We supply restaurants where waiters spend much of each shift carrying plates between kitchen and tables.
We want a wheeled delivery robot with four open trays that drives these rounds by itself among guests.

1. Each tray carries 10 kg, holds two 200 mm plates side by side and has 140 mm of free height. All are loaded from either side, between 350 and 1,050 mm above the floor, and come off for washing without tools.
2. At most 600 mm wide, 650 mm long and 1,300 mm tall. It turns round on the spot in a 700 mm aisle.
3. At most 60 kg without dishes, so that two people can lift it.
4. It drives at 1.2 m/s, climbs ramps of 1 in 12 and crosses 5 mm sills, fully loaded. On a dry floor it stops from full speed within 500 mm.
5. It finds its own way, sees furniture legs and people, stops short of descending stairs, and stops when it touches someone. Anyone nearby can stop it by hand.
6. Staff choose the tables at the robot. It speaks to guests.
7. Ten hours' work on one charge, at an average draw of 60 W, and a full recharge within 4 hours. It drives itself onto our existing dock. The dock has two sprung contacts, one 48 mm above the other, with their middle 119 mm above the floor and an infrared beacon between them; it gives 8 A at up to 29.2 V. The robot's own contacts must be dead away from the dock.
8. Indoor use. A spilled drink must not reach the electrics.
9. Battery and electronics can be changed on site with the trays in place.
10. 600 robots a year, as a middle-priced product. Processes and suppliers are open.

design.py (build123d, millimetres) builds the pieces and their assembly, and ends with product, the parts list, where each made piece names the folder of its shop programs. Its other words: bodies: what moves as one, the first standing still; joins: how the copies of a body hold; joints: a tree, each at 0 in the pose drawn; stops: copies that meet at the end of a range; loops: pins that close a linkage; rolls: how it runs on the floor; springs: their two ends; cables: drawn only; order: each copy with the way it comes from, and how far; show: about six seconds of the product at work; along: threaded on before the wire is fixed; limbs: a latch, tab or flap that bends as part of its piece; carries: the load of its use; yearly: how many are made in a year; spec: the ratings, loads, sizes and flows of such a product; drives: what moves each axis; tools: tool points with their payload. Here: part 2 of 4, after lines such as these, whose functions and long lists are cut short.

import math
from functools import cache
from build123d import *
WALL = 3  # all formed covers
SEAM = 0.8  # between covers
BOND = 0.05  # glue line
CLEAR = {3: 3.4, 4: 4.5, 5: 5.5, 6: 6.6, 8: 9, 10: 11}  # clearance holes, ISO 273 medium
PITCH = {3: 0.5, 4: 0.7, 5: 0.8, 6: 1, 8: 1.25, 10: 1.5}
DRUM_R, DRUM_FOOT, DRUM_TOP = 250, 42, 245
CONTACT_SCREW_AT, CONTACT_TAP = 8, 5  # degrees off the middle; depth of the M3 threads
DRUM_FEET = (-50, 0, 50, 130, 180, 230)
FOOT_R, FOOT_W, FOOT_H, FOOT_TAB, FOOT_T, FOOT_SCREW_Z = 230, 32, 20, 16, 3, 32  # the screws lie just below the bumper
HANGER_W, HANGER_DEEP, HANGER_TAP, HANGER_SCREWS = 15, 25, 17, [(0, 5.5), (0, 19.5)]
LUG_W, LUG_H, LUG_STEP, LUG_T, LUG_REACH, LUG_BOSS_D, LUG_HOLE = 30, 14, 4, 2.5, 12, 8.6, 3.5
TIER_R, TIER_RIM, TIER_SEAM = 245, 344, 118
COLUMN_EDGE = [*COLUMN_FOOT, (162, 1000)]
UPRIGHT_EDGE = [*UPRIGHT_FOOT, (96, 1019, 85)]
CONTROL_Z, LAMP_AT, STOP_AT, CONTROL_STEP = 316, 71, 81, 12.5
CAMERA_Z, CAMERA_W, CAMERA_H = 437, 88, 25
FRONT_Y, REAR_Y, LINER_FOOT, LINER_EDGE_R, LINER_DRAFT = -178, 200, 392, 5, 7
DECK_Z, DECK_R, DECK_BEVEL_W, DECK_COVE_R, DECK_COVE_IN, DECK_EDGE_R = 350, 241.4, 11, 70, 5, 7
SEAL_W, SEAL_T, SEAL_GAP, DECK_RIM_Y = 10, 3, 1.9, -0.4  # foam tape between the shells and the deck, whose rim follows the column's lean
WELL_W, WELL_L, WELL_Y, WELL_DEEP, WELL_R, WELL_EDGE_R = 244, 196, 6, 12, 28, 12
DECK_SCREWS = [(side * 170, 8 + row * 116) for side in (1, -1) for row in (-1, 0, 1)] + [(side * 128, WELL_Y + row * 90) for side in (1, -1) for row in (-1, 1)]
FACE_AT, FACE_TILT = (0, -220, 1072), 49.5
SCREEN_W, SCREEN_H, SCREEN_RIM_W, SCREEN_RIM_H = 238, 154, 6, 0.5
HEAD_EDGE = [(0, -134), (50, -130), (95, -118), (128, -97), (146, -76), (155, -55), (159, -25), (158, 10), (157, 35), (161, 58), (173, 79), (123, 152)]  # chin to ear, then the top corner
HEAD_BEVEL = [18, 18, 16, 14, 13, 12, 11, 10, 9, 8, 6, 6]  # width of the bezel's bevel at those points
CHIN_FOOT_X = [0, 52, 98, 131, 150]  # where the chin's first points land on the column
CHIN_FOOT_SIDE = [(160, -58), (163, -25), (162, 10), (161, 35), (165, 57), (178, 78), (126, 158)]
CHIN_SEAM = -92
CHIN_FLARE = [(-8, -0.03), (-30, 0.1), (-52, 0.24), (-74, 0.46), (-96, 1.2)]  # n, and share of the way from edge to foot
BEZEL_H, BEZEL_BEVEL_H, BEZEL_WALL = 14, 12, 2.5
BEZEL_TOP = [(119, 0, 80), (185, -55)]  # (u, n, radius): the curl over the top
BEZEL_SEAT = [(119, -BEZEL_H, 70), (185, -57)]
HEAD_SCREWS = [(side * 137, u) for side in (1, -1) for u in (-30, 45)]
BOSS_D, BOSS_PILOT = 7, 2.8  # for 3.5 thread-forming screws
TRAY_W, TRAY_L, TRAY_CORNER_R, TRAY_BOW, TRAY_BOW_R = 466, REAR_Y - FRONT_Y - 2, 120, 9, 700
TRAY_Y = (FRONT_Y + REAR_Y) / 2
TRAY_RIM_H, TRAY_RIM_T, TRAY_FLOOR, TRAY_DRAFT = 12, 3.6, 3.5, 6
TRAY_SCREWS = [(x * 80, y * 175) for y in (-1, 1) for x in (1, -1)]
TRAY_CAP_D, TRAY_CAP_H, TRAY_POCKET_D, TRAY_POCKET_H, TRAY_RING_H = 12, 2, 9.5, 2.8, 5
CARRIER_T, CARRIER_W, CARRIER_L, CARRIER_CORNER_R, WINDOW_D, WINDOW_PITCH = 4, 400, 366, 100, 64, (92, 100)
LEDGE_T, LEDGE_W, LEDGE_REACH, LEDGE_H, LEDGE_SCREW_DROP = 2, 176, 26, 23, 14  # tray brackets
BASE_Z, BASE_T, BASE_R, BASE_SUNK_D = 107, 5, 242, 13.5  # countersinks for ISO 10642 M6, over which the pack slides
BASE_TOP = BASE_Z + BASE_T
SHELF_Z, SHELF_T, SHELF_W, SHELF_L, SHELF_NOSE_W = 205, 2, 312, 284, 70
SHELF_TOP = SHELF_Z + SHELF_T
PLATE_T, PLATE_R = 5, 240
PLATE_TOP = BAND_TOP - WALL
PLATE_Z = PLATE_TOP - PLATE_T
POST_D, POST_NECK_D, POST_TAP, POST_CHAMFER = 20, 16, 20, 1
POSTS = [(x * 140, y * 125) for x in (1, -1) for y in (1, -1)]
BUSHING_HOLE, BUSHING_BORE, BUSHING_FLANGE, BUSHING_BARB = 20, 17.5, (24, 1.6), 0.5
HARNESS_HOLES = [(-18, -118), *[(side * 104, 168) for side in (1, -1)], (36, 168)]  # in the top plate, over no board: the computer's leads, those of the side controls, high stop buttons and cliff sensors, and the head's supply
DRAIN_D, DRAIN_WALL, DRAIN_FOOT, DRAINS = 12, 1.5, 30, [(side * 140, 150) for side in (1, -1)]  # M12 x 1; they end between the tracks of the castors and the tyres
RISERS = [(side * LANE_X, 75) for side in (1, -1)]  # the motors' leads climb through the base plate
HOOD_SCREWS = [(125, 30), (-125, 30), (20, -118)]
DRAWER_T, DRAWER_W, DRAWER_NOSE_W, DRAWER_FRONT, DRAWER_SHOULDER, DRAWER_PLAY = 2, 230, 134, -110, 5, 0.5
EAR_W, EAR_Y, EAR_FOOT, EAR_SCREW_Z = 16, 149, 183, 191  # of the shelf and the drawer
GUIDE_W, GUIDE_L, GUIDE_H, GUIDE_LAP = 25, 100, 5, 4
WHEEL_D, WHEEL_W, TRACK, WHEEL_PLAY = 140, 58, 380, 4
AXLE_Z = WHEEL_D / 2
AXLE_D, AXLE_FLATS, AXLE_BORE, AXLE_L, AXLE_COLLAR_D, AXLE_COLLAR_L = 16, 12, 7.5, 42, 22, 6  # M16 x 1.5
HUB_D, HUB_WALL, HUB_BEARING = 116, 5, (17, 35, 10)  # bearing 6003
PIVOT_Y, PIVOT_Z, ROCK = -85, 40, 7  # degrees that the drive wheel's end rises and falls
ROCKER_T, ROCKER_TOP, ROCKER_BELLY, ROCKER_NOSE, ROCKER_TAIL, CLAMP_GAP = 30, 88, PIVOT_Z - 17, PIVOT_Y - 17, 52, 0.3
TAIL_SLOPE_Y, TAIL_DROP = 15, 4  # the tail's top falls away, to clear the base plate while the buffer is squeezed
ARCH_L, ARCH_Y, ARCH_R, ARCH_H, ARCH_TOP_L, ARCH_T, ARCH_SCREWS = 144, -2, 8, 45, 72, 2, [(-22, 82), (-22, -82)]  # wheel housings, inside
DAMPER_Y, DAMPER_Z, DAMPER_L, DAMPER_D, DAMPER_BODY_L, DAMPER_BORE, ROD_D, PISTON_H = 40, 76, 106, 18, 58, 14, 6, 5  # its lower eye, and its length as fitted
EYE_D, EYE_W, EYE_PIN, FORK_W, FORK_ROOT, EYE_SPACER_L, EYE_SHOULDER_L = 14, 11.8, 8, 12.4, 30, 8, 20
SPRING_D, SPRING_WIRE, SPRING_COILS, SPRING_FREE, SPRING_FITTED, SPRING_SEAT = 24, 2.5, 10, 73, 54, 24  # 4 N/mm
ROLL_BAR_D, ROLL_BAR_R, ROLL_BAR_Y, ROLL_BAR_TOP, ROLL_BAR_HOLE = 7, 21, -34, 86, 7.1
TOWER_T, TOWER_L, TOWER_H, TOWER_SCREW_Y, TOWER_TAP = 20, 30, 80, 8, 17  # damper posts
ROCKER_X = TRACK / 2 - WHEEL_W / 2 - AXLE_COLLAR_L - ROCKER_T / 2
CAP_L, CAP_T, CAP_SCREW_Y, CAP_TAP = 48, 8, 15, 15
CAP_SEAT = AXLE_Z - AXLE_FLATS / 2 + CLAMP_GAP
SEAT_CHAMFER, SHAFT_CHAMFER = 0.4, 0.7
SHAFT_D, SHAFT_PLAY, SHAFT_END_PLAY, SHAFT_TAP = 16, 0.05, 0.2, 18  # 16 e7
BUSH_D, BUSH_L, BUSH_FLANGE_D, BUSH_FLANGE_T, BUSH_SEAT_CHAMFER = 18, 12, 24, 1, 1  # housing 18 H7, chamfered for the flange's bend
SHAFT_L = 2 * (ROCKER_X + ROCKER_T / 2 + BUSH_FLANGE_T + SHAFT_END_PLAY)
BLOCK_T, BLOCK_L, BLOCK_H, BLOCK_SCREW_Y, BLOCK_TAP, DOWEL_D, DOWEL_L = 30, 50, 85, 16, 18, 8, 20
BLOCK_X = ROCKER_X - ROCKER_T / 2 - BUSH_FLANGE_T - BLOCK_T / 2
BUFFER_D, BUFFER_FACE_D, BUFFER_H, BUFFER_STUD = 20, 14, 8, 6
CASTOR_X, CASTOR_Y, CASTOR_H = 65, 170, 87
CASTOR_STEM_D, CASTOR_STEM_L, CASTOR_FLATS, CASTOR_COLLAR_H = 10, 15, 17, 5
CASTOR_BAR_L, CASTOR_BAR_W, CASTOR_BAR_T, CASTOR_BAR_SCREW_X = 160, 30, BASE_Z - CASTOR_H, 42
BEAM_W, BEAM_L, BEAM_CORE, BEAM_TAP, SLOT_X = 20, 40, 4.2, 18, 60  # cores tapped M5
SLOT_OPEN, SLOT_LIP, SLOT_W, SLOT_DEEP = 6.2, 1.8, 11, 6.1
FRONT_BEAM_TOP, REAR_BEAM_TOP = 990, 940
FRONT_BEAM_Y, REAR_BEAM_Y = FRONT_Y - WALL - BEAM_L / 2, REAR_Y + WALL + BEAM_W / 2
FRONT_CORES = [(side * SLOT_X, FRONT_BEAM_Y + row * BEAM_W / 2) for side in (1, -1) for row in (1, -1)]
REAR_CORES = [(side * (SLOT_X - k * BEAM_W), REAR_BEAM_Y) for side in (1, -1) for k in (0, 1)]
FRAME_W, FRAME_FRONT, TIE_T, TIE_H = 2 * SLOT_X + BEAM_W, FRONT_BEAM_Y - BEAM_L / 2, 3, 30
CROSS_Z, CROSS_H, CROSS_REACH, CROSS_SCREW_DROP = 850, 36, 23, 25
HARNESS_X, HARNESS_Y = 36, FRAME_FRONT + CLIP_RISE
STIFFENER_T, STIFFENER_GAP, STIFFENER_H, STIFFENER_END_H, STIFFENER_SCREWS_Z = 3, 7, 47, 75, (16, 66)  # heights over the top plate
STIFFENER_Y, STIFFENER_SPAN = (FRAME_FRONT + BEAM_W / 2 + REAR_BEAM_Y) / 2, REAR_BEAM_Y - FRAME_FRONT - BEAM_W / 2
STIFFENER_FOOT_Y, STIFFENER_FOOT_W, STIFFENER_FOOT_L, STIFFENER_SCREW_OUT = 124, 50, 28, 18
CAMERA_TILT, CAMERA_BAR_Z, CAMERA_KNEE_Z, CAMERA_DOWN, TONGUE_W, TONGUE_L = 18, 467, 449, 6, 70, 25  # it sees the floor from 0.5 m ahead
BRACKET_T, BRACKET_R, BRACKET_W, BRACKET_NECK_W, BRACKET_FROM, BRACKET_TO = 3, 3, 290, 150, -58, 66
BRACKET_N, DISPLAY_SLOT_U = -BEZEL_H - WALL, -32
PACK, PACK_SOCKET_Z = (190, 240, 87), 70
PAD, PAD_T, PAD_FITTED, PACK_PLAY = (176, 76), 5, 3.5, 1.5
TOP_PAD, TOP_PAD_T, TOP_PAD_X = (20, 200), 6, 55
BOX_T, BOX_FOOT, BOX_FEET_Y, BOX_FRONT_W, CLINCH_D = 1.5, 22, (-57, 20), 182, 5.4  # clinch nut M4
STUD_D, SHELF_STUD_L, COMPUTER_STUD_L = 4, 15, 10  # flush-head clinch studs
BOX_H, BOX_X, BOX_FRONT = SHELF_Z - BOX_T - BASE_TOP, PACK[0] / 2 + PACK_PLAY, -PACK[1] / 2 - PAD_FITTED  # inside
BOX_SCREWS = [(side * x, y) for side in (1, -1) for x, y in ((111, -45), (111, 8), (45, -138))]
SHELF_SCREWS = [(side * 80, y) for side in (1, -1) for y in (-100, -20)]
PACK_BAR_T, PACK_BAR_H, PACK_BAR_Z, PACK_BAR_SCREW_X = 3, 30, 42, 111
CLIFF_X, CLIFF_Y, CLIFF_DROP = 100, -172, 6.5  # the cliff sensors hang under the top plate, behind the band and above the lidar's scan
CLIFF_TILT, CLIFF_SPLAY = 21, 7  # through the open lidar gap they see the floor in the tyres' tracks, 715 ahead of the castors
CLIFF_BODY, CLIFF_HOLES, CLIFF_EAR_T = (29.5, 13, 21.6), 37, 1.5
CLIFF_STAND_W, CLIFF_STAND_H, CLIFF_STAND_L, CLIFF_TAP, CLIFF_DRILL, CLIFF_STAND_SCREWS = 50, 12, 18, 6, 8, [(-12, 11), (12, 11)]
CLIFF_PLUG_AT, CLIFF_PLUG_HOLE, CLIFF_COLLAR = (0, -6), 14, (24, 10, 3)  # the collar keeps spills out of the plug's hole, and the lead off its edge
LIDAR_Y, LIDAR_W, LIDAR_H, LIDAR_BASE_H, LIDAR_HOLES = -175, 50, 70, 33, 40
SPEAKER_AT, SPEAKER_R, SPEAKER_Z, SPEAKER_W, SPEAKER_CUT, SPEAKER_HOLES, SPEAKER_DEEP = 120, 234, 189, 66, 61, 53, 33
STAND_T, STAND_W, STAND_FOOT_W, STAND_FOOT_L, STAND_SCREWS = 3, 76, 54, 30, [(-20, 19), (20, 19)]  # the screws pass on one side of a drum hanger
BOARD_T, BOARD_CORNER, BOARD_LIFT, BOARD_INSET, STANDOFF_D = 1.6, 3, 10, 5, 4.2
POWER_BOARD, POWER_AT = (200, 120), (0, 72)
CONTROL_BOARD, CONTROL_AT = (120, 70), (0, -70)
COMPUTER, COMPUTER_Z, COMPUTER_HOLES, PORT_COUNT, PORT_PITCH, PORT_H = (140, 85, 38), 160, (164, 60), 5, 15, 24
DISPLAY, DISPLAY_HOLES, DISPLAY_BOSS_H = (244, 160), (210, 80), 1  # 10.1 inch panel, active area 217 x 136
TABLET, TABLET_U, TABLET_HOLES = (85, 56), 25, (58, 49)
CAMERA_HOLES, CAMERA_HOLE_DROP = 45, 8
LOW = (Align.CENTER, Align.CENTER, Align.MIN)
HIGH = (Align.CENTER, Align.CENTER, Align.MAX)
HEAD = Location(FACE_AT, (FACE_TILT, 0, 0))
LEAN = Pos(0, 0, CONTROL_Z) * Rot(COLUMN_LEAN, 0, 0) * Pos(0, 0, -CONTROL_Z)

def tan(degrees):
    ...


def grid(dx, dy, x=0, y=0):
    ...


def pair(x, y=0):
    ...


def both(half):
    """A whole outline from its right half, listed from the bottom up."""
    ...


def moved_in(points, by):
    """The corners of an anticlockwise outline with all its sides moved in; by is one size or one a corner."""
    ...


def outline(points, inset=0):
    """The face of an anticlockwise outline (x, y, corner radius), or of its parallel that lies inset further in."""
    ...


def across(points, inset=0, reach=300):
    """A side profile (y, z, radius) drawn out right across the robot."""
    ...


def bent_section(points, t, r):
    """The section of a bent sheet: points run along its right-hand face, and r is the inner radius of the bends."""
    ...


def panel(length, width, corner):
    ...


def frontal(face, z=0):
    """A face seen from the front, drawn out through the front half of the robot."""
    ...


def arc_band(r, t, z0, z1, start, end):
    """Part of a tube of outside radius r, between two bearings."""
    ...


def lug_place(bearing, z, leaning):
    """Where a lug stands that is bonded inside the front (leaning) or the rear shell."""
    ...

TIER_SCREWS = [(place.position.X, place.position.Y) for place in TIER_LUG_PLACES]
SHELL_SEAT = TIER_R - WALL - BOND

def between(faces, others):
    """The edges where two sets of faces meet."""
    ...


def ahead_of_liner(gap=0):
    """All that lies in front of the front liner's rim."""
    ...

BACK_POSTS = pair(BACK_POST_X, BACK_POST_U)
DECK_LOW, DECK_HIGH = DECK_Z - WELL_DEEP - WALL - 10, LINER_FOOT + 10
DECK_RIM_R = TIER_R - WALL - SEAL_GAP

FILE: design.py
@cache
def deck_body(inset=0):
    """A bevelled disc with a shoulder toward each upright, dished from front to rear, with a well in the middle."""
    slope = (DECK_Z - TIER_RIM + 0.5) / DECK_BEVEL_W
    low, high = DECK_LOW - 2 * inset, DECK_HIGH + 2 * inset
    front, rear = FRONT_Y - DECK_COVE_IN, REAR_Y + DECK_COVE_IN
    with BuildPart() as body:
        with BuildSketch(Plane.XZ):
            add(outline([(-inset, low), *[(DECK_R - DECK_BEVEL_W + (DECK_Z - z) / slope, z) for z in (low, high)], (-inset, high)], inset))
        revolve(axis=Axis.Z)
        for edge, turn in ((COLUMN_EDGE, 0), (UPRIGHT_EDGE, 180)):
            add(frontal(outline(both(edge), 1.5 + inset)).rotate(Axis.Z, turn))
        add(across([(-300, low), (300, low), (300, high), (rear, high + 30), (rear, DECK_Z, DECK_COVE_R), (front, DECK_Z, DECK_COVE_R), (front, high + 30), (-300, high)], inset), mode=Mode.INTERSECT)
        top = body.faces().filter_by(lambda face: abs(face.bounding_box().min.Z - DECK_Z + inset) < 0.01)
        flanks = body.faces().filter_by(lambda face: face.geom_type != GeomType.PLANE and face.bounding_box().min.Z < TIER_RIM and face.bounding_box().max.Z > DECK_Z)
        fillet(between(top, flanks), DECK_EDGE_R - inset)
        grow = inset * tan(22.5)
        with BuildSketch(Plane.XY.offset(DECK_Z - inset - WELL_DEEP)):
            with Locations((0, WELL_Y)):
                RectangleRounded(WELL_W + 2 * (grow - WELL_DEEP), WELL_L + 2 * (grow - WELL_DEEP), WELL_R + grow - WELL_DEEP)
        extrude(amount=WELL_DEEP + 1, taper=-45, mode=Mode.SUBTRACT)
        well = body.edges().filter_by(lambda edge: abs(edge.center().X) < WELL_W / 2 + 5 and abs(edge.center().Y - WELL_Y) < WELL_L / 2 + 5)
        fillet(well.filter_by_position(Axis.Z, DECK_Z - inset - 0.1, DECK_Z - inset + 0.1), WELL_EDGE_R - inset)
    return body.part


def make_deck():
    with BuildPart() as deck:
        add(deck_body())
        add(deck_body(WALL), mode=Mode.SUBTRACT)
        with Locations((0, DECK_RIM_Y, LINER_FOOT)):
            Cylinder(DECK_RIM_R, LINER_FOOT - DECK_LOW - 1, align=HIGH, mode=Mode.INTERSECT)
        with Locations(*[(x, y, DECK_Z) for x, y in DECK_SCREWS]):
            Cylinder(CLEAR[5] / 2, 4 * WALL, mode=Mode.SUBTRACT)
    return deck.part


def make_rim_seal(side):
    """Foam tape along the inside of both shells' rims, drawn free. The deck's edge squeezes it by a third, so spills run off outside"""
    with BuildPart() as seal:
        for edge, lean, start, end in ((COLUMN_EDGE, LEAN, 20, TIER_SEAM + 1), (UPRIGHT_EDGE, Location(), TIER_SEAM, 160)):
            rim = (outline(both(edge)) - outline(both(edge), SEAL_W)).face()
            tube = lean * arc_band(SHELL_SEAT, SEAL_T, CONTROL_Z, CAMERA_Z, start, end)
            add(tube & Solid.extrude(Plane.XZ.offset(DRUM_R) * rim, (0, 2 * DRUM_R, 0)))
        add(arc_band(TIER_R, WALL + BOND, CONTROL_Z, CAMERA_Z, TIER_SEAM, 160), mode=Mode.SUBTRACT)
        split(bisect_by=Plane.XY.offset(LINER_FOOT), keep=Keep.BOTTOM)
        if side < 0:
            mirror(about=Plane.YZ, mode=Mode.REPLACE)
    return seal.part


# ---------------------------------------------------------------- head, drawn in the plane of the screen


def head_section(half, n, inset=0):
    """The head's outline at the depth n: one curve from ear to ear round the chin, and straight sides over the top."""
    points = moved_in(both(half), [*inset, *reversed(inset[1:])] if isinstance(inset, list) else inset)
    points = [Vector(x, u, n) for x, u in points]
    ear = len(half) - 2
    curve = points[ear + 3:] + points[:ear + 1]
    steps = [math.dist(a, b) for a, b in zip(HEAD_EDGE, HEAD_EDGE[1:-1])]
    run = [sum((steps[::-1] + steps)[:k]) for k in range(len(curve))]
    return Wire([Edge.make_spline(curve, parameters=run), *[Edge.make_line(a, b) for a, b in zip(points[ear:ear + 3], points[ear + 1:])]])


def under(curl, drop=0):
    """All that lies below a side profile of the head that is level at first and ends in that curl."""
    return across([(-250, curl[0][1]), (-250, -200), (curl[-1][0], -200), *reversed(curl)], drop)


def on_column(x):
    """The point (x, u) of the chin's seam that lies on the front shell."""
    a, b = (HEAD.inverse() * LEAN * Pos(x, -math.sqrt(TIER_R**2 - x**2), z) for z in (0, FACE_AT[2]))
    a, b = a.position, b.position
    return x, a.Y + (b.Y - a.Y) * (CHIN_SEAM - a.Z) / (b.Z - a.Z)


@cache
def chin_body(inset=0):
    foot = [on_column(x) for x in CHIN_FOOT_X] + CHIN_FOOT_SIDE
    rows = [([(x + (p - x) * share, u + (q - u) * share) for (x, u), (p, q) in zip(HEAD_EDGE, foot)], n) for n, share in CHIN_FLARE]
    with BuildPart() as body:
        loft([Face(head_section(half, n - inset / 3, inset)) for half, n in rows])
        add(under(BEZEL_SEAT, inset), mode=Mode.INTERSECT)
    return body.part


@cache
def above_chin_seam():
    with BuildPart() as room:
        add(HEAD.inverse() * ahead_of_liner(SEAM))
        split(bisect_by=Plane.XY.offset(CHIN_SEAM))
    return room.part


def chin_openings():
    with BuildSketch() as openings:
        RectangleRounded(DISPLAY[0] + 2, DISPLAY[1] + 2, 5)
        with Locations(*HEAD_SCREWS):
            Circle(CLEAR[4] / 2)
    return openings.sketch


def make_chin():
    """The head's white housing: the chin, and the band that runs past the ears and over the top."""
    with BuildPart() as chin:
        add(chin_body())
        add(chin_body(WALL), mode=Mode.SUBTRACT)
        add(above_chin_seam(), mode=Mode.INTERSECT)
        extrude(chin_openings(), amount=BRACKET_N - 1, mode=Mode.SUBTRACT)
    return chin.part


@cache
def bezel_body(inset=0):
    rise = 1.2  # the bevel is drawn on above the face
    rows = [(-60 - inset, inset - 1.2), (-BEZEL_BEVEL_H - inset * 0.45, inset), ((rise - 1) * BEZEL_BEVEL_H - inset * 0.45, [inset + rise * width for width in HEAD_BEVEL])]
    with BuildPart() as body:
        loft([Face(head_section(HEAD_EDGE, n, by)) for n, by in rows], ruled=True)
        add(under(BEZEL_TOP, inset), mode=Mode.INTERSECT)
    return body.part


def screen_window():
    with BuildPart() as window:
        with BuildSketch(Plane.XY.offset(-BEZEL_WALL - 0.5)):
            RectangleRounded(SCREEN_W, SCREEN_H, 2)
        extrude(amount=BEZEL_WALL + SCREEN_RIM_H + 1, taper=-25)
    return window.part


def make_bezel():
    with BuildPart() as bezel:
        add(bezel_body())
        add(bezel_body(BEZEL_WALL), mode=Mode.SUBTRACT)
        add(under(BEZEL_SEAT), mode=Mode.SUBTRACT)
        with BuildSketch():  # raised frame round the screen
            RectangleRounded(SCREEN_W + 2 * SCREEN_RIM_W, SCREEN_H + 2 * SCREEN_RIM_W, SCREEN_RIM_W + 2)
        extrude(amount=SCREEN_RIM_H, taper=20)
        add(screen_window(), mode=Mode.SUBTRACT)
        with Locations(*[(x, u, -BEZEL_H) for x, u in HEAD_SCREWS]):
            Cone(BOSS_D / 2 - 0.25, BOSS_D / 2, BEZEL_H - BEZEL_WALL + 0.5, align=LOW)
            Cone(BOSS_PILOT / 2, BOSS_PILOT / 2 - 0.1, BEZEL_H - BEZEL_WALL + 0.3, align=LOW, mode=Mode.SUBTRACT)
    return bezel.part


# ---------------------------------------------------------------- trays


TRAY_EDGE = both([(TRAY_W / 2 - TRAY_BOW, -TRAY_L / 2, TRAY_CORNER_R), (TRAY_W / 2 + 1, 0, TRAY_BOW_R), (TRAY_W / 2 - TRAY_BOW, TRAY_L / 2, TRAY_CORNER_R)])


def make_tray():
    """It lifts off for washing. Its floor lies on the carrier at z = 0 and has no hole: four closed caps stand over the carrier's screws,
    and two rings locate it in the carrier's windows."""
    edge = TRAY_EDGE
    with BuildPart() as tray:
        extrude(outline(edge).moved(Pos(0, 0, TRAY_RIM_H)), amount=TRAY_RIM_H, dir=(0, 0, -1), taper=TRAY_DRAFT)
        fillet(tray.edges().group_by(Axis.Z)[0], 4.5)
        extrude(outline(edge, TRAY_RIM_T).moved(Pos(0, 0, TRAY_RIM_H)), amount=TRAY_RIM_H - TRAY_FLOOR, dir=(0, 0, -1), taper=TRAY_DRAFT, mode=Mode.SUBTRACT)
        fillet(tray.edges().filter_by_position(Axis.Z, TRAY_FLOOR - 0.1, TRAY_FLOOR + 0.1), 1.5)
        with BuildSketch():
            with GridLocations(WINDOW_PITCH[0], 0, 2, 1):
                Circle(WINDOW_D / 2 - 0.4)
                Circle(WINDOW_D / 2 - 2.6, mode=Mode.SUBTRACT)
        extrude(amount=-TRAY_RING_H, taper=3)
        with Locations(*[(x, y, TRAY_FLOOR) for x, y in TRAY_SCREWS]):
            Cone(TRAY_CAP_D / 2, TRAY_CAP_D / 2 - TRAY_CAP_H, TRAY_CAP_H, align=LOW)
        fillet(tray.edges(Select.LAST).filter_by(GeomType.CIRCLE).filter_by(lambda edge: edge.is_closed), 1.5)
        with Locations(*TRAY_SCREWS):
            Cone(TRAY_POCKET_D / 2, TRAY_POCKET_D / 2 - 1, TRAY_POCKET_H, align=LOW, mode=Mode.SUBTRACT)
        fillet(tray.edges(Select.LAST).group_by(Axis.Z)[-1], 0.8)
    return tray.part


def make_tray_carrier():
    """A plate under the whole floor of the tray, wings included"""
    with BuildPart() as carrier:
        with BuildSketch():
            RectangleRounded(CARRIER_W, CARRIER_L, CARRIER_CORNER_R)
            with GridLocations(*WINDOW_PITCH, 4, 3):
                Circle(WINDOW_D / 2, mode=Mode.SUBTRACT)
            with Locations(*TRAY_SCREWS):
                Circle(CLEAR[5] / 2, mode=Mode.SUBTRACT)
        extrude(amount=CARRIER_T)
    return carrier.part


LEDGE_NUTS = [(x, y + TRAY_Y - FRONT_Y) for x, y in TRAY_SCREWS[:2]]


def make_tray_bracket():
    """Its leg is bolted through a liner at y = 0, and the carrier lies on its ledge at z = 0"""
    with BuildPart() as bracket:
        extrude(Plane.YZ * bent_section([(LEDGE_REACH, 0), (0, 0), (0, -LEDGE_H)], LEDGE_T, LEDGE_T), amount=LEDGE_W / 2, both=True)
        with Locations(*[Pos(x, 0, z) * Rot(90, 0, 0) for x, z in pair(SLOT_X, -LEDGE_SCREW_DROP)]):
            Cylinder(CLEAR[5] / 2, 3 * LEDGE_T, mode=Mode.SUBTRACT)
        with Locations(*LEDGE_NUTS):
            Cylinder(CLINCH_D / 2, 3 * LEDGE_T, mode=Mode.SUBTRACT)
    return bracket.part


# ---------------------------------------------------------------- chassis


def turned(place, points):
    """Points (x, y) of a sub-assembly, as the plate that bears it sees them."""
    return [((place * Pos(x, y)).position.X, (place * Pos(x, y)).position.Y) for x, y in points]


def buffer_y():
    """Where a buffer stands whose face the rocker's top meets at the end of its rise."""
    over = (BASE_Z - BUFFER_H - PIVOT_Z) * math.cos(math.radians(ROCK)) - (ROCKER_TOP - PIVOT_Z)
    return PIVOT_Y + over / math.sin(math.radians(ROCK)) - BUFFER_FACE_D / 2


BUFFERS = pair(ROCKER_X, buffer_y())
BLOCKS = pair(BLOCK_X, PIVOT_Y)
BLOCK_SCREWS = [(x, y + way * BLOCK_SCREW_Y) for x, y in BLOCKS for way in (1, -1)]
CASTOR_BARS = [(0, -CASTOR_Y), (0, CASTOR_Y)]
CASTORS, CASTOR_BAR_SCREWS = [[point for _, y in CASTOR_BARS for point in pair(x, y)] for x in (CASTOR_X, CASTOR_BAR_SCREW_X)]
TOWER_FACE = ROCKER_X - (EYE_SHOULDER_L + EYE_SPACER_L) / 2
TOWERS = pair(TOWER_FACE - TOWER_T / 2, DAMPER_Y)
TOWER_SCREWS = [(x, y + way * TOWER_SCREW_Y) for x, y in TOWERS for way in (1, -1)]
ARCH_W = WHEEL_W + 2 * WHEEL_PLAY
ARCH_PLACES = [Pos(0, ARCH_Y, BASE_TOP) * Rot(0, 0, turn) * Pos(TRACK / 2, 0) for turn in (0, 180)]
STAND_PLACES = [Rot(0, 0, side * SPEAKER_AT) * Pos(0, -SPEAKER_R, BASE_TOP) for side in (1, -1)]
HANGER_PLACES = [Rot(0, 0, bearing) * Pos(0, -FOOT_R, BASE_Z) for bearing in DRUM_FEET]
BASE_SUNK_SCREWS = CASTOR_BAR_SCREWS + [hole for place in HANGER_PLACES for hole in turned(place, HANGER_SCREWS)]
CLIFF_PLACES = [Pos(side * CLIFF_X, CLIFF_Y, PLATE_Z) * Rot(0, 0, side * CLIFF_SPLAY) for side in (1, -1)]
BOARD_SCREWS = [
    *grid(POWER_BOARD[0] - 2 * BOARD_INSET, POWER_BOARD[1] - 2 * BOARD_INSET, *POWER_AT),
    *grid(0, POWER_BOARD[1] - 2 * BOARD_INSET, *POWER_AT)[:2],
    *grid(CONTROL_BOARD[0] - 2 * BOARD_INSET, CONTROL_BOARD[1] - 2 * BOARD_INSET, *CONTROL_AT),
]


def make_base_plate():
    with BuildPart() as plate:
        with BuildSketch():
            Circle(BASE_R)
            with Locations(*pair(TRACK / 2, ARCH_Y)):
                RectangleRounded(ARCH_W, ARCH_L, ARCH_R, mode=Mode.SUBTRACT)
            with Locations(*pair(TOWER_FACE + SPRING_D, DAMPER_Y - 1)):  # the dampers
                RectangleRounded(2 * SPRING_D, SPRING_D + 12, ARCH_R, mode=Mode.SUBTRACT)
            with Locations(Rot(0, 0, 180 + CONTACT_SCREW_AT) * Pos(0, -BASE_R)):  # the lower charging strip's lead
                RectangleRounded(18, 36, 6, mode=Mode.SUBTRACT)
            holes = [
                (CLEAR[8], POSTS + BLOCK_SCREWS),
                (DOWEL_D, BLOCKS),
                (BUSHING_HOLE, RISERS),
                (DRAIN_D + 2, DRAINS),
                (CLEAR[6], TOWER_SCREWS),
                (6, BUFFERS),
                (4, BOX_SCREWS),
                *[(4, turned(place, screws)) for places, screws in ((STAND_PLACES, STAND_SCREWS), (ARCH_PLACES, ARCH_SCREWS)) for place in places],
            ]
            for d, places in holes:
                with Locations(*places):
                    Circle(d / 2, mode=Mode.SUBTRACT)
        extrude(amount=BASE_T)
        with Locations(*[(x, y, BASE_T) for x, y in BASE_SUNK_SCREWS]):
            CounterSinkHole(CLEAR[6] / 2, BASE_SUNK_D / 2, counter_sink_angle=90)
    return plate.part


HANGER_L = BASE_Z - DRUM_FOOT + FOOT_TAB


def make_drum_hanger():
    """A bar, on edge toward a bump, that hangs under the base plate and carries a foot of the drum on its outer face at y = 0."""
    with BuildPart() as hanger:
        Box(HANGER_W, HANGER_DEEP, HANGER_L, align=(Align.CENTER, Align.MIN, Align.MAX))
        with Locations(*HANGER_SCREWS):
            add(tapped_hole(6, HANGER_TAP, HANGER_TAP + 3), mode=Mode.SUBTRACT)
        with Locations(Pos(0, 0, FOOT_SCREW_Z - BASE_Z) * Rot(90, 0, 0)):
            add(tapped_hole(5, HANGER_TAP, HANGER_TAP + 3), mode=Mode.SUBTRACT)
    return hanger.part


def arch_body(wall=0):
    """The room over a tyre, or with wall the housing's outside."""
    rows = ((0, ARCH_W + 2 * wall, ARCH_L + 2.6 * wall), (ARCH_H + wall, ARCH_W - 2 + 2 * wall, ARCH_TOP_L + wall))
    with BuildPart() as body:
        loft([Pos(0, 0, z) * panel(w, l, ARCH_R + wall) for z, w, l in rows], ruled=True)
        fillet(body.edges().group_by(Axis.Z)[-1], 3 + wall)
    return body.part


def make_wheel_housing():
    """Keeps what the tyre throws out of the bay."""
    with BuildPart() as housing:
        add(arch_body(ARCH_T))
        with BuildSketch():
            SlotCenterPoint((ARCH_SCREWS[0][0], 0), ARCH_SCREWS[0], 14)
            with Locations(*ARCH_SCREWS):
                Circle(CLEAR[4] / 2, mode=Mode.SUBTRACT)
        extrude(amount=ARCH_T)
        add(arch_body(), mode=Mode.SUBTRACT)
    return housing.part


CLIFF_SEAT = Pos(0, 0, -CLIFF_DROP) * Rot(90 + CLIFF_TILT, 0, 0)


def make_cliff_stand():
    """A length of flat bar that hangs from z = 0. Its mitred end tips the sensor toward the floor; it faces -y"""
    with BuildPart() as stand:
        Box(CLIFF_STAND_W, 2 * CLIFF_STAND_L, CLIFF_STAND_H, align=HIGH)
        split(bisect_by=Plane(CLIFF_SEAT), keep=Keep.BOTTOM)
        with Locations(*[CLIFF_SEAT * Pos(*hole) for hole in pair(CLIFF_HOLES / 2)]):
            add(tapped_hole(3, CLIFF_TAP, CLIFF_DRILL), mode=Mode.SUBTRACT)
        with Locations(*CLIFF_STAND_SCREWS):
            Hole(4 / 2)
    return stand.part


def tapped_hole(d, thread, drilled):
    """A blind tapped hole going down from z = 0, with its countersink and the drill's point."""
    core = (d - PITCH[d]) / 2
    with BuildPart() as hole:
        with BuildSketch(Plane.XZ):
            Polygon((0, 0), (0, -drilled - core * tan(20)), (core, -drilled), (core, -thread), (d / 2, -thread), (d / 2, -0.3), (d / 2 + 0.3, 0), align=None)
        revolve(axis=Axis.Z)
    return hole.part


POST_SHOULDER, POST_L = SHELF_Z - BASE_TOP, PLATE_Z - BASE_TOP


def make_post():
    """The shelf lies on its shoulder; the neck crosses the lidar gap."""
    with BuildPart() as post:
        Cylinder(POST_D / 2, POST_SHOULDER, align=LOW)
        Cylinder(POST_NECK_D / 2, POST_L, align=LOW)
        ends = post.edges().filter_by(GeomType.CIRCLE).group_by(Axis.Z)
        chamfer(ends[0] + ends[-1], POST_CHAMFER)
        with Locations(Pos(0, 0, POST_L), Rot(180, 0, 0)):
            add(tapped_hole(8, POST_TAP, POST_TAP + 4), mode=Mode.SUBTRACT)
    return post.part

EAR_X = (DRAWER_W - EAR_W) / 2
EAR_PLACES = [Pos(x, y, EAR_SCREW_Z) * Rot(-90, 0, 0) for x, y in pair(EAR_X, EAR_Y)]


def ears(z, t, y, hole):
    """Two tabs on the rear edge of a sheet that lies at the height z; they are bent down with their outside at y."""
    with BuildPart() as tabs:
        extrude(Plane.YZ.offset(EAR_X) * bent_section([(y, EAR_FOOT - z), (y, t), (SHELF_L / 2 - EAR_W, t)], t, t), amount=EAR_W / 2, both=True)
        with Locations(Pos(0, 0, -z) * EAR_PLACES[0]):
            Cylinder(hole / 2, 4 * t, mode=Mode.SUBTRACT)
        mirror(about=Plane.YZ)
    return tabs.part


def make_board_drawer():
    """Carries both boards, and slides out to the rear between the posts once the two screws in its ears are out."""
    nose = DRAWER_NOSE_W / 2
    with BuildPart() as drawer:
        with BuildSketch():
            add(outline(both([(nose - 4, DRAWER_FRONT, 3), (nose, DRAWER_FRONT + 12, 10), (nose, DRAWER_SHOULDER, 5), (DRAWER_W / 2, DRAWER_SHOULDER, 15), (DRAWER_W / 2, SHELF_L / 2)])))
            with Locations(*BOARD_SCREWS):
                Circle(STANDOFF_D / 2, mode=Mode.SUBTRACT)
        extrude(amount=DRAWER_T)
        add(ears(SHELF_TOP, DRAWER_T, EAR_Y + DRAWER_T, CLEAR[4]))
    return drawer.part


GUIDE_HOLES = [(x, y - (DRAWER_FRONT + GUIDE_L / 2)) for x, y in SHELF_SCREWS if x > 0]


def guide_section():
    flank, lip = DRAWER_NOSE_W / 2 + DRAWER_PLAY, DRAWER_NOSE_W / 2 - GUIDE_LAP
    return [(flank, 0), (lip + GUIDE_W, 0), (lip + GUIDE_W, GUIDE_H), (lip, GUIDE_H), (lip, DRAWER_T + DRAWER_PLAY), (flank, DRAWER_T + DRAWER_PLAY)]


def make_drawer_guide():
    """Its rebate guides the drawer's nose and holds it down."""
    with BuildPart() as guide:
        extrude(Plane.XZ * outline(guide_section()), amount=GUIDE_L / 2, both=True)
        with Locations(*GUIDE_HOLES):
            Cylinder(CLEAR[4] / 2, 3 * GUIDE_H, mode=Mode.SUBTRACT)
    return guide.part


def make_shelf():
    """Carries the boards' drawer and the lidar; it lies on the posts' shoulders and is nutted to the battery box."""
    with BuildPart() as shelf:
        with BuildSketch():
            add(outline(both([(SHELF_NOSE_W / 2, LIDAR_Y - LIDAR_W / 2 - 5, 8), (SHELF_NOSE_W, -SHELF_L / 2, 20), (SHELF_W / 2, -SHELF_L / 2, 15), (SHELF_W / 2, SHELF_L / 2, 15)])))
            holes = [
                (POST_NECK_D + 0.6, POSTS),
                (CLEAR[4], SHELF_SCREWS),
                (CLEAR[3], grid(LIDAR_HOLES, LIDAR_HOLES, 0, LIDAR_Y)),
            ]
            for d, places in holes:
                with Locations(*places):
                    Circle(d / 2, mode=Mode.SUBTRACT)
        extrude(amount=SHELF_T)
        add(ears(SHELF_Z, SHELF_T, EAR_Y, CLINCH_D))
    return shelf.part


STIFFENER_PLACES = [Pos(0, STIFFENER_Y, PLATE_TOP) * Rot(0, 0, turn) * Pos(0, -FRAME_W / 2) for turn in (90, -90)]
STIFFENER_SCREWS = pair(STIFFENER_FOOT_Y, -STIFFENER_SCREW_OUT)


def make_top_plate():
    with BuildPart() as plate:
        with BuildSketch():
            Circle(PLATE_R)
            holes = [
                (CLEAR[8], POSTS),
                (CLEAR[5], FRONT_CORES + REAR_CORES),
                (CLEAR[4], DECK_SCREWS),
                (BUSHING_HOLE, HARNESS_HOLES),
                *[(d, turned(place, points)) for d, points in ((CLEAR[4], CLIFF_STAND_SCREWS), (CLIFF_PLUG_HOLE, [CLIFF_PLUG_AT])) for place in CLIFF_PLACES],
                (DRAIN_D, DRAINS),
                (5, [hole for place in STIFFENER_PLACES for hole in turned(place, STIFFENER_SCREWS)]),
                (4, HOOD_SCREWS),
                (3, TIER_SCREWS),
            ]
            for d, places in holes:
                with Locations(*places):
                    Circle(d / 2, mode=Mode.SUBTRACT)
        extrude(amount=PLATE_T)
    return plate.part


DRAIN_L = PLATE_TOP - DRAIN_FOOT


def make_drain_pipe():
    """Screwed into the top plate with sealant, flush with its top: what seeps past the deck runs through it to the floor."""
    with BuildPart() as pipe:
        add(ring(DRAIN_D, DRAIN_D - 2 * DRAIN_WALL, DRAIN_L))
    return pipe.part


COMPUTER_PLACE = Pos(0, BOX_FRONT - BOX_T, COMPUTER_Z) * Rot(90, 0, 0)
PACK_BAR_PLACE = Pos(0, PACK[1] / 2, BASE_TOP + PACK_BAR_Z) * Rot(-90, 0, 0)
SHELF_STUD_PLACES = [Pos(x, y, BASE_TOP + BOX_H) for x, y in SHELF_SCREWS]
COMPUTER_STUD_PLACES = [COMPUTER_PLACE * Pos(x, y, -BOX_T) for x, y in grid(*COMPUTER_HOLES)]
BOX_NUT_PLACES = [PACK_BAR_PLACE * Pos(x, y, -BOX_T) * Rot(180, 0, 0) for x, y in pair(PACK_BAR_SCREW_X)]


def make_battery_box():
    """A tunnel that stays on the base plate: the pack slides in from the rear against the pad on its front wall, and a bar on two ears shuts it.
    The shelf lies on its roof, and the computer hangs on its front wall, both on studs whose heads lie flush inside: nothing points at the pack."""
    x, t, rear, foot = BOX_X, BOX_T, PACK[1] / 2, BOX_X + BOX_T + BOX_FOOT
    clear = 2 * t + 1  # edges end short of the bends beside them
    with BuildPart() as box:
        extrude(Plane.XZ.offset(clear - rear) * bent_section([(-x, clear), (-x, BOX_H), (x, BOX_H), (x, clear)], t, t), amount=rear - BOX_FRONT - 2 * clear, dir=(0, -1, 0))
        extrude(Plane.XZ.offset(-BOX_FEET_Y[0]) * bent_section([(x, BOX_H / 2), (x, 0), (foot, 0)], t, t), amount=BOX_FEET_Y[1] - BOX_FEET_Y[0], dir=(0, 1, 0))
        extrude(Plane.XY.offset(PACK_BAR_Z) * bent_section([(foot, rear), (x, rear), (x, 0)], t, t), amount=PACK_BAR_H / 2 + 10, both=True)
        mirror(about=Plane.YZ)
        extrude(Plane.YZ * bent_section([(BOX_FRONT - t - BOX_FOOT, 0), (BOX_FRONT, 0), (BOX_FRONT, BOX_H), (0, BOX_H)], t, t), amount=BOX_FRONT_W / 2, both=True)
        with Locations(*BOX_SCREWS):
            Cylinder(CLEAR[4] / 2, 4 * t, mode=Mode.SUBTRACT)
        with Locations(*[Pos(0, 0, -BASE_TOP) * place for place in BOX_NUT_PLACES]):
            Cylinder(CLINCH_D / 2, 4 * t, mode=Mode.SUBTRACT)
        with Locations(*[Pos(0, 0, -BASE_TOP) * place for place in SHELF_STUD_PLACES + COMPUTER_STUD_PLACES]):
            Cylinder(STUD_D / 2, 4 * t, mode=Mode.SUBTRACT)
    return box.part


def make_battery_bar():
    with BuildPart() as bar:
        with BuildSketch():
            RectangleRounded(2 * PACK_BAR_SCREW_X + 18, PACK_BAR_H, 5)
            with Locations(*pair(PACK_BAR_SCREW_X)):
                Circle(CLEAR[4] / 2, mode=Mode.SUBTRACT)
        extrude(amount=PACK_BAR_T)
    return bar.part


def make_battery_pad():
    """Foam, squeezed by 30% when the bar is screwed on."""
    with BuildPart() as pad:
        with BuildSketch():
            RectangleRounded(*PAD, 10)
        extrude(amount=-PAD_T)
    return pad.part


def make_top_pad():
    """Foam under the box's roof, squeezed by 25%: it holds the pack down."""
    with BuildPart() as pad:
        with BuildSketch():
            RectangleRounded(*TOP_PAD, 5)
        extrude(amount=-TOP_PAD_T)
    return pad.part


STAND_H = SPEAKER_Z - BASE_TOP


def make_speaker_stand():
    """Its baffle faces -y."""
    top = STAND_H + SPEAKER_W / 2 + 3
    with BuildPart() as stand:
        extrude(Plane.YZ * bent_section([(0, top), (0, 0), (STAND_FOOT_L, 0)], STAND_T, STAND_T), amount=STAND_FOOT_W / 2, both=True)
        with BuildSketch(Plane.XZ):
            add(outline(both([(STAND_FOOT_W / 2, STAND_H - 52), (STAND_W / 2, STAND_H - 38, 10), (STAND_W / 2, top, 6)])))
        extrude(amount=-STAND_T)
        with Locations(Pos(0, 0, STAND_H) * Rot(90, 0, 0)):
            Cylinder(SPEAKER_CUT / 2, 4 * STAND_T, mode=Mode.SUBTRACT)
            with GridLocations(SPEAKER_HOLES, SPEAKER_HOLES, 2, 2):
                Cylinder(3 / 2, 4 * STAND_T, mode=Mode.SUBTRACT)
        with Locations(*STAND_SCREWS):
            Cylinder(CLEAR[4] / 2, 4 * STAND_T, mode=Mode.SUBTRACT)
    return stand.part


# ---------------------------------------------------------------- running gear

ROCKER_EDGE = [
    (ROCKER_NOSE, ROCKER_BELLY, 12), (PIVOT_Y + 15, ROCKER_BELLY, 12), (ROLL_BAR_Y - 14, CAP_SEAT, 10), (ROCKER_TAIL, CAP_SEAT, 8),
    (ROCKER_TAIL, ROCKER_TOP - TAIL_DROP, 8), (TAIL_SLOPE_Y, ROCKER_TOP, 20), (PIVOT_Y + 28, ROCKER_TOP, 20), (ROCKER_NOSE, PIVOT_Z + 12, 12),
]
GROOVE_W, GROOVE_TOP = AXLE_D + 0.1, AXLE_Z + AXLE_FLATS / 2
ON_PIVOT = Pos(0, PIVOT_Y, PIVOT_Z) * Rot(0, 90, 0)
ON_EYE = Pos(0, DAMPER_Y, DAMPER_Z) * Rot(0, 90, 0)
ON_ROLL_BAR = Pos(0, ROLL_BAR_Y, DAMPER_Z) * Rot(0, 90, 0)


def make_rocker():
    """The cap clamps the axle's flats in its groove, a set screw holds the roll bar's leg, and the damper's eye is pinned in the fork of its tail."""
    with BuildPart() as rocker:
        extrude(Plane.YZ * outline(ROCKER_EDGE), amount=ROCKER_T / 2, both=True)
        with Locations((0, 0, GROOVE_TOP)):
            Box(2 * ROCKER_T, GROOVE_W, AXLE_D, align=HIGH, mode=Mode.SUBTRACT)
        for place, d, lead_in in ((ON_PIVOT, BUSH_D, BUSH_SEAT_CHAMFER), (ON_EYE, EYE_PIN, SEAT_CHAMFER)):
            with Locations(place):
                Cylinder(d / 2, 2 * ROCKER_T, mode=Mode.SUBTRACT)
            chamfer(rocker.edges(Select.LAST).filter_by(GeomType.CIRCLE).filter_by(lambda edge: edge.is_closed), lead_in)
        with Locations(*[Pos(0, side * CAP_SCREW_Y, CAP_SEAT) * Rot(180, 0, 0) for side in (1, -1)]):
            add(tapped_hole(6, CAP_TAP, CAP_TAP + 3), mode=Mode.SUBTRACT)
        with Locations(ON_ROLL_BAR * Pos(0, 0, ROCKER_T / 2)):
            add(tapped_hole(6, CAP_TAP, ROCKER_T - 8), mode=Mode.SUBTRACT)
        with BuildSketch():
            SlotCenterPoint((0, ROCKER_TAIL), (0, FORK_ROOT), FORK_W)
            with Locations((0, ROLL_BAR_Y)):
                Circle(ROLL_BAR_HOLE / 2)
        extrude(amount=ROCKER_TOP, mode=Mode.SUBTRACT)
    return rocker.part


def make_axle_cap():
    with BuildPart() as cap:
        Box(ROCKER_T, CAP_L, CAP_T, align=HIGH)
        with Locations((0, CAP_SCREW_Y), (0, -CAP_SCREW_Y)):
            Cylinder(CLEAR[6] / 2, 3 * CAP_T, mode=Mode.SUBTRACT)
    return cap.part


TOWER_EYE = DAMPER_Z + DAMPER_L - BASE_TOP


def make_damper_post():
    """Stands on the base plate and carries the damper's upper eye on a shoulder screw."""
    with BuildPart() as post:
        Box(TOWER_T, TOWER_L, TOWER_H, align=LOW)
        with Locations(Pos(0, 0, TOWER_EYE) * Rot(0, 90, 0)):
            Cylinder(6 / 2, TOWER_T, mode=Mode.SUBTRACT)
        with Locations(*[Pos(0, side * TOWER_SCREW_Y) * Rot(180, 0, 0) for side in (1, -1)]):
            add(tapped_hole(6, TOWER_TAP, TOWER_TAP + 3), mode=Mode.SUBTRACT)
    return post.part


def make_roll_bar():
    """Its legs stand in both rockers. It is free of stress while they move together."""
    with BuildPart() as bar:
        with BuildLine(Plane.XZ):
            FilletPolyline((-ROCKER_X, ROLL_BAR_TOP), (-ROCKER_X, PIVOT_Z), (ROCKER_X, PIVOT_Z), (ROCKER_X, ROLL_BAR_TOP), radius=ROLL_BAR_R)
        with BuildSketch(Plane((-ROCKER_X, 0, ROLL_BAR_TOP))):
            Circle(ROLL_BAR_D / 2)
        sweep()
    return bar.part


def make_wheel_spring():
    with BuildPart() as spring:
        add(ring(SPRING_D, SPRING_D - 2 * SPRING_WIRE, SPRING_FITTED))
    return spring.part


def make_castor_bar():
    """Brings a pair of castors down from the base plate."""
    with BuildPart() as bar:
        Box(CASTOR_BAR_L, CASTOR_BAR_W, CASTOR_BAR_T, align=HIGH)
        for d, x in ((CASTOR_STEM_D, CASTOR_X), (6, CASTOR_BAR_SCREW_X)):
            with Locations(*pair(x)):
                Cylinder(d / 2, CASTOR_BAR_T, align=HIGH, mode=Mode.SUBTRACT)
    return bar.part


PIVOT_DROP, DOWEL_SUNK = BASE_Z - PIVOT_Z, DOWEL_L - BASE_T


def make_pivot_block():
    """Hangs under the base plate on a dowel and two screws; a set screw from below holds the shaft."""
    with BuildPart() as block:
        Box(BLOCK_T, BLOCK_L, BLOCK_H, align=HIGH)
        with Locations(Pos(0, 0, -PIVOT_DROP) * Rot(0, 90, 0)):
            Cylinder(SHAFT_D / 2, 2 * BLOCK_T, mode=Mode.SUBTRACT)
        Cylinder(DOWEL_D / 2, DOWEL_SUNK + 2, align=HIGH, mode=Mode.SUBTRACT)
        chamfer(block.edges().filter_by(GeomType.CIRCLE).filter_by(lambda edge: edge.arc_center.Z > -1 or edge.radius > DOWEL_D / 2 + 1), SEAT_CHAMFER)
        with Locations((0, BLOCK_SCREW_Y), (0, -BLOCK_SCREW_Y)):
            add(tapped_hole(8, BLOCK_TAP, BLOCK_TAP + 4), mode=Mode.SUBTRACT)
        with Locations((0, 0, -PIVOT_DROP)):
            Cylinder(6 / 2, BLOCK_H, align=HIGH, mode=Mode.SUBTRACT)
    return block.part


def make_pivot_shaft():
    """One shaft for both rockers, so that the wheels run parallel; a washer on each end leaves them their end play."""
    with BuildPart() as shaft:
        Cylinder((SHAFT_D - SHAFT_PLAY) / 2, SHAFT_L, align=LOW)
        chamfer(shaft.edges().filter_by(GeomType.CIRCLE), SHAFT_CHAMFER)
        with Locations(Pos(0, 0, SHAFT_L), Rot(180, 0, 0)):
            add(tapped_hole(8, SHAFT_TAP, SHAFT_TAP + 4), mode=Mode.SUBTRACT)
    return shaft.part


def ring(outer, inner, length):
    with BuildPart() as tube:
        Cylinder(outer / 2, length, align=LOW)
        Cylinder(inner / 2, length, align=LOW, mode=Mode.SUBTRACT)
    return tube.part


# ---------------------------------------------------------------- frames


def beam_section():
    """20 x 40 profile of the 6 mm slot system, long way along y."""
    taper = SLOT_DEEP - 3.5
    slot = both([(SLOT_W / 2 - taper, -SLOT_DEEP), (SLOT_W / 2, taper - SLOT_DEEP), (SLOT_W / 2, -SLOT_LIP), (SLOT_OPEN / 2, -SLOT_LIP), (SLOT_OPEN / 2, 1)])
    with BuildSketch() as section:
        RectangleRounded(BEAM_W, BEAM_L, 1.5)
        for turn in (0, 180):
            for face in (0, 90, -90):
                add(Rot(0, 0, turn) * Pos(0, BEAM_W / 2) * Rot(0, 0, face) * Pos(0, BEAM_W / 2) * outline(slot), mode=Mode.SUBTRACT)
        add(outline(both([(8, -2.8), (8, 2.8)])), mode=Mode.SUBTRACT)
        with GridLocations(0, BEAM_W, 1, 2):
            Circle(BEAM_CORE / 2, mode=Mode.SUBTRACT)
    return section.sketch


def beam(length):
    with BuildPart() as bar:
        extrude(beam_section(), amount=length)
        with Locations((0, 0, BEAM_TAP / 2), (0, 0, length - BEAM_TAP / 2)):
            with GridLocations(0, BEAM_W, 1, 2):
                Cylinder(5 / 2, BEAM_TAP, mode=Mode.SUBTRACT)
    return bar.part


def make_front_beam():
    return beam(FRONT_BEAM_TOP - PLATE_TOP)


def make_rear_beam():
    return beam(REAR_BEAM_TOP - PLATE_TOP)


STIFFENER_BOLTS = [Pos(x, -STIFFENER_T, z) * Rot(90, 0, 0) for height in STIFFENER_SCREWS_Z for x, z in pair(STIFFENER_SPAN / 2, height)]


def make_stiffener():
    """A web under the deck that makes one frame of a front and a rear beam; its feet stand on the top plate beside the posts. The beams lie toward +y."""
    end = (STIFFENER_SPAN + BEAM_W) / 2
    with BuildPart() as web:
        with BuildSketch(Plane.XZ):
            add(outline(both([(end, STIFFENER_GAP, 4), (end, STIFFENER_END_H, 4), (end - 26, STIFFENER_END_H, 10), (end - 72, STIFFENER_H, 20)])))
        extrude(amount=STIFFENER_T)
        for x, _ in STIFFENER_SCREWS:
            extrude(Plane.YZ.offset(x) * bent_section([(-STIFFENER_FOOT_L, 0), (0, 0), (0, 2 * STIFFENER_GAP)], STIFFENER_T, STIFFENER_T), amount=STIFFENER_FOOT_W / 2, both=True)
        with Locations(*STIFFENER_BOLTS, *[Pos(*screw) for screw in STIFFENER_SCREWS]):
            Cylinder(CLEAR[5] / 2, 3 * STIFFENER_T, mode=Mode.SUBTRACT)
    return web.part


COLUMN_LUG, UPRIGHT_LUG = lug_place(0, CROSS_Z, True), lug_place(180, REAR_BEAM_TOP + TIE_T, False)


def make_cross_member():
    """Ties the front beams; the front shell's top lug stands on its flange."""
    with BuildPart() as member:
        extrude(Plane.YZ * bent_section([(0, -CROSS_H), (0, 0), (-CROSS_REACH, 0)], TIE_T, TIE_T), amount=FRAME_W / 2, both=True)
        with Locations(*[Pos(side * SLOT_X, 0, -CROSS_SCREW_DROP) * Rot(90, 0, 0) for side in (1, -1)]):
            Cylinder(CLEAR[5] / 2, 3 * TIE_T, mode=Mode.SUBTRACT)
        with Locations((0, COLUMN_LUG.position.Y - FRAME_FRONT)):
            Cylinder(3 / 2, 3 * TIE_T, mode=Mode.SUBTRACT)
        extrude(outline(both([(LUG_W, -CROSS_REACH), (FRAME_W / 2, 10 - CROSS_REACH), (FRAME_W / 2, 1)])), amount=CROSS_H, both=True, mode=Mode.INTERSECT)
    return member.part


def make_rear_cap():
    """Ties the rear beams' tops; the rear shell's top lug stands on it."""
    with BuildPart() as cap:
        with BuildSketch():
            add(outline(both([(FRAME_W / 2, REAR_BEAM_Y - 9, 2), (FRAME_W / 2, REAR_BEAM_Y + 10, 4), (LUG_W / 2, UPRIGHT_LUG.position.Y + 7, 10)])))
            with Locations(*REAR_CORES):
                Circle(CLEAR[5] / 2, mode=Mode.SUBTRACT)
            with Locations((0, UPRIGHT_LUG.position.Y)):
                Circle(3 / 2, mode=Mode.SUBTRACT)
        extrude(amount=TIE_T)
    return cap.part


TONGUE = Pos(0, -TIE_T, CAMERA_KNEE_Z - CAMERA_BAR_Z) * Rot(90 + CAMERA_TILT, 0, 0)
CAMERA_SCREWS = pair(CAMERA_HOLES / 2, -CAMERA_HOLE_DROP)


def make_camera_plate():
    """A bar across the front beams, with a tongue that tips the camera toward the floor. Its slots let the camera be centred in its collar."""
    knee, tip = TONGUE.position, (TONGUE * Pos(0, -TONGUE_L)).position
    with BuildPart() as plate:
        extrude(Plane.YZ * bent_section([(-TIE_T, 0), (knee.Y, knee.Z), (tip.Y, tip.Z)], TIE_T, TIE_T), amount=TONGUE_W / 2, both=True)
        with BuildSketch(Plane.XZ):
            RectangleRounded(FRAME_W, TIE_H, 4)
            with GridLocations(2 * SLOT_X, 0, 2, 1):
                SlotOverall(CLEAR[5] + 3, CLEAR[5], rotation=90, mode=Mode.SUBTRACT)
        extrude(amount=TIE_T)
        with BuildSketch(Plane(TONGUE * Pos(0, -CAMERA_DOWN))):
            with Locations(*CAMERA_SCREWS):
                Circle(CLEAR[3] / 2)
            with Locations((0, -CAMERA_HOLE_DROP)):
                SlotOverall(22, 10)
        extrude(amount=-TIE_T, mode=Mode.SUBTRACT)
    return plate.part


SUNK_D = 9  # countersink for ISO 10642 M4


def make_head_bracket():
    """A foot on the front beams, and a plate that slopes up behind the display."""
    tip, low = [(HEAD * Pos(0, u, BRACKET_N)).position for u in (BRACKET_TO, 0)]
    knee = low.Y - (low.Z - FRONT_BEAM_TOP) / tan(FACE_TILT)
    back = Plane(HEAD).offset(BRACKET_N)
    with BuildPart() as bracket:
        section = bent_section([(tip.Y, tip.Z), (knee, FRONT_BEAM_TOP), (FRONT_Y - WALL - 2, FRONT_BEAM_TOP)], BRACKET_T, BRACKET_R)
        extrude(Plane.YZ * section, amount=BRACKET_NECK_W / 2, both=True)
        with BuildSketch(back):
            with Locations((0, (BRACKET_FROM + BRACKET_TO) / 2)):
                RectangleRounded(BRACKET_W, BRACKET_TO - BRACKET_FROM, 10)
        extrude(amount=-BRACKET_T)
        with BuildSketch(back):
            with Locations((SLOT_X, 18), (-SLOT_X, 18)):  # for the key that reaches the foot's screws
                SlotOverall(66, 20, rotation=90)
            with Locations((0, DISPLAY_SLOT_U)):  # display cable
                SlotOverall(44, 16)
            for d, places in ((CLEAR[4], HEAD_SCREWS), (CLEAR[3], grid(*DISPLAY_HOLES)), (3, grid(*TABLET_HOLES, 0, TABLET_U))):
                with Locations(*places):
                    Circle(d / 2)
        extrude(amount=-BRACKET_T, mode=Mode.SUBTRACT)
        with Locations(*[back.location * Pos(*post) for post in BACK_POSTS]):
            CounterSinkHole(CLEAR[4] / 2, SUNK_D / 2, BRACKET_T, 90)
        with BuildSketch(Plane.XY.offset(FRONT_BEAM_TOP)):
            with Locations(*FRONT_CORES):
                Circle(CLEAR[5] / 2)
            with Locations((HARNESS_X, HARNESS_Y)):
                Circle(BUSHING_HOLE / 2)
        extrude(amount=BRACKET_T, mode=Mode.SUBTRACT)
    return bracket.part


# ---------------------------------------------------------------- boards


def bare_board(size, at):
    with BuildPart() as board:
        with BuildSketch():
            RectangleRounded(*size, BOARD_CORNER)
            with Locations(*board_holes(size, at)):
                Circle(1.6, mode=Mode.SUBTRACT)
        extrude(amount=BOARD_T)
    return board.part


def board_holes(size, at):
    return [(x - at[0], y - at[1]) for x, y in BOARD_SCREWS if abs(y - at[1]) < size[1] / 2]


def make_power_board():
    return bare_board(POWER_BOARD, POWER_AT)


def make_motion_controller():
    return bare_board(CONTROL_BOARD, CONTROL_AT)


# ---------------------------------------------------------------- bought units

AXLE_END = -WHEEL_W / 2 - AXLE_COLLAR_L - AXLE_L
BEARING_SEATS = (2 - WHEEL_W / 2, WHEEL_W / 2 - HUB_WALL - HUB_BEARING[2])


def make_hub_stator():
    """Hollow axle, wound stack and servo drive. z runs outward from the wheel's middle."""
    with BuildPart() as stator:
        with Locations((0, 0, AXLE_END)):
            Cylinder(AXLE_D / 2, AXLE_L, align=LOW)
            chamfer(stator.edges().sort_by(Axis.Z)[0], 1)
            Box(AXLE_FLATS, 2 * AXLE_D, AXLE_L, align=LOW, mode=Mode.INTERSECT)
        with Locations((0, 0, AXLE_END + AXLE_L)):
            Cylinder(AXLE_COLLAR_D / 2, AXLE_COLLAR_L + 1.8, align=LOW)
            Cylinder(HUB_BEARING[0] / 2 - 0.03, AXLE_COLLAR_L + WHEEL_W - HUB_WALL - 0.5, align=LOW)
        Cylinder(HUB_D / 2 - HUB_WALL - 3.8, 26)
        with Locations((0, 0, 4)):
            add(ring(70, 26, 10), mode=Mode.SUBTRACT)
        with Locations((0, 0, -15)):  # the drive's board and the encoder
            Cylinder(36, 2, align=LOW)
        Cylinder(AXLE_BORE / 2, -AXLE_END, align=HIGH, mode=Mode.SUBTRACT)
    return stator.part


def make_hub_rotor():
    """Shell with its magnet ring and both bearing seats."""
    r, half, seat = HUB_D / 2, WHEEL_W / 2 - 2, HUB_BEARING[1] / 2
    near, far = BEARING_SEATS
    with BuildPart() as rotor:
        with BuildSketch(Plane.XZ):
            Polygon((seat, -half), (r, -half), (r, half), (r - 8, half), (r - 11, half - 2), (seat + 8, half - 2), (seat + 4, half + 1), (0, half + 1),
                    (0, far + HUB_BEARING[2]), (seat, far + HUB_BEARING[2]), (seat, far), (seat + 4, far), (seat + 8, half - 6), (r - HUB_WALL, half - 6),
                    (r - HUB_WALL, 13), (r - HUB_WALL - 3, 13), (r - HUB_WALL - 3, -13), (r - HUB_WALL, -13),
                    (r - HUB_WALL, 4 - half), (seat + 8, 4 - half), (seat + 4, near + HUB_BEARING[2]), (seat, near + HUB_BEARING[2]), align=None)
        revolve(axis=Axis.Z)
    return rotor.part


def make_hub_tyre():
    with BuildPart() as tyre:
        Cylinder(WHEEL_D / 2, WHEEL_W)
        fillet(tyre.edges().filter_by(GeomType.CIRCLE), 8)
        Cylinder(HUB_D / 2, WHEEL_W, mode=Mode.SUBTRACT)
    return tyre.part


def make_hub_bearing():
    return ring(HUB_BEARING[1], HUB_BEARING[0], HUB_BEARING[2])


def make_bush():
    """Drawn as fitted: it is split, and closes tight in its H7 bore."""
    with BuildPart() as bush:
        Cylinder(BUSH_D / 2, BUSH_L - BUSH_FLANGE_T, align=HIGH)
        chamfer(bush.edges().sort_by(Axis.Z)[0], 0.3)
        Cylinder(BUSH_FLANGE_D / 2, BUSH_FLANGE_T, align=LOW)
        Cylinder(SHAFT_D / 2, 3 * BUSH_L, mode=Mode.SUBTRACT)
    return bush.part


def make_bump_stop():
    with BuildPart() as buffer:
        Cylinder(BUFFER_D / 2, BUFFER_H, align=HIGH)
        chamfer(buffer.edges().sort_by(Axis.Z)[0], (BUFFER_D - BUFFER_FACE_D) / 2)
        Cylinder(6 / 2, BUFFER_STUD, align=LOW)
    return buffer.part


def damper_stroke(angle):
    """How far the damper is pushed in when the rocker has risen by that angle."""
    eye = Vector(0, DAMPER_Y - PIVOT_Y, DAMPER_Z - PIVOT_Z)
    return DAMPER_L - (eye + Vector(0, 0, DAMPER_L) - eye.rotate(Axis.X, angle)).length


DAMPER_GLAND, DAMPER_CAP = DAMPER_L - DAMPER_BODY_L + 6, DAMPER_L - EYE_D / 2 - 2  # heights over the lower eye


def damper_eye():
    """Bushed eye along x, with its neck toward +z."""
    with BuildPart() as eye:
        Cylinder(EYE_D / 2, EYE_W, rotation=(0, 90, 0))
        chamfer(eye.edges().filter_by(GeomType.CIRCLE), 0.6)
        Cylinder(EYE_PIN / 2, EYE_D / 2 + 3, align=LOW)
        Cylinder((EYE_PIN + SHAFT_PLAY) / 2, EYE_W, rotation=(0, 90, 0), mode=Mode.SUBTRACT)
    return eye.part


def make_damper_rod():
    """Lower eye, spring seat, rod and piston. The piston meets the gland at the end of the wheel's fall; the buffer ends the rise with stroke to spare."""
    piston = DAMPER_GLAND - damper_stroke(-ROCK)
    with BuildPart() as rod:
        add(damper_eye())
        with Locations((0, 0, piston)):
            Cylinder(ROD_D / 2, piston - EYE_D / 2, align=HIGH)
            Cylinder(DAMPER_BORE / 2 - SHAFT_PLAY, PISTON_H, align=LOW)
        with Locations((0, 0, SPRING_SEAT)):
            Cylinder(SPRING_D / 2, 2, align=HIGH)
            Cylinder(DAMPER_D / 2, 3, align=LOW)
    return rod.part
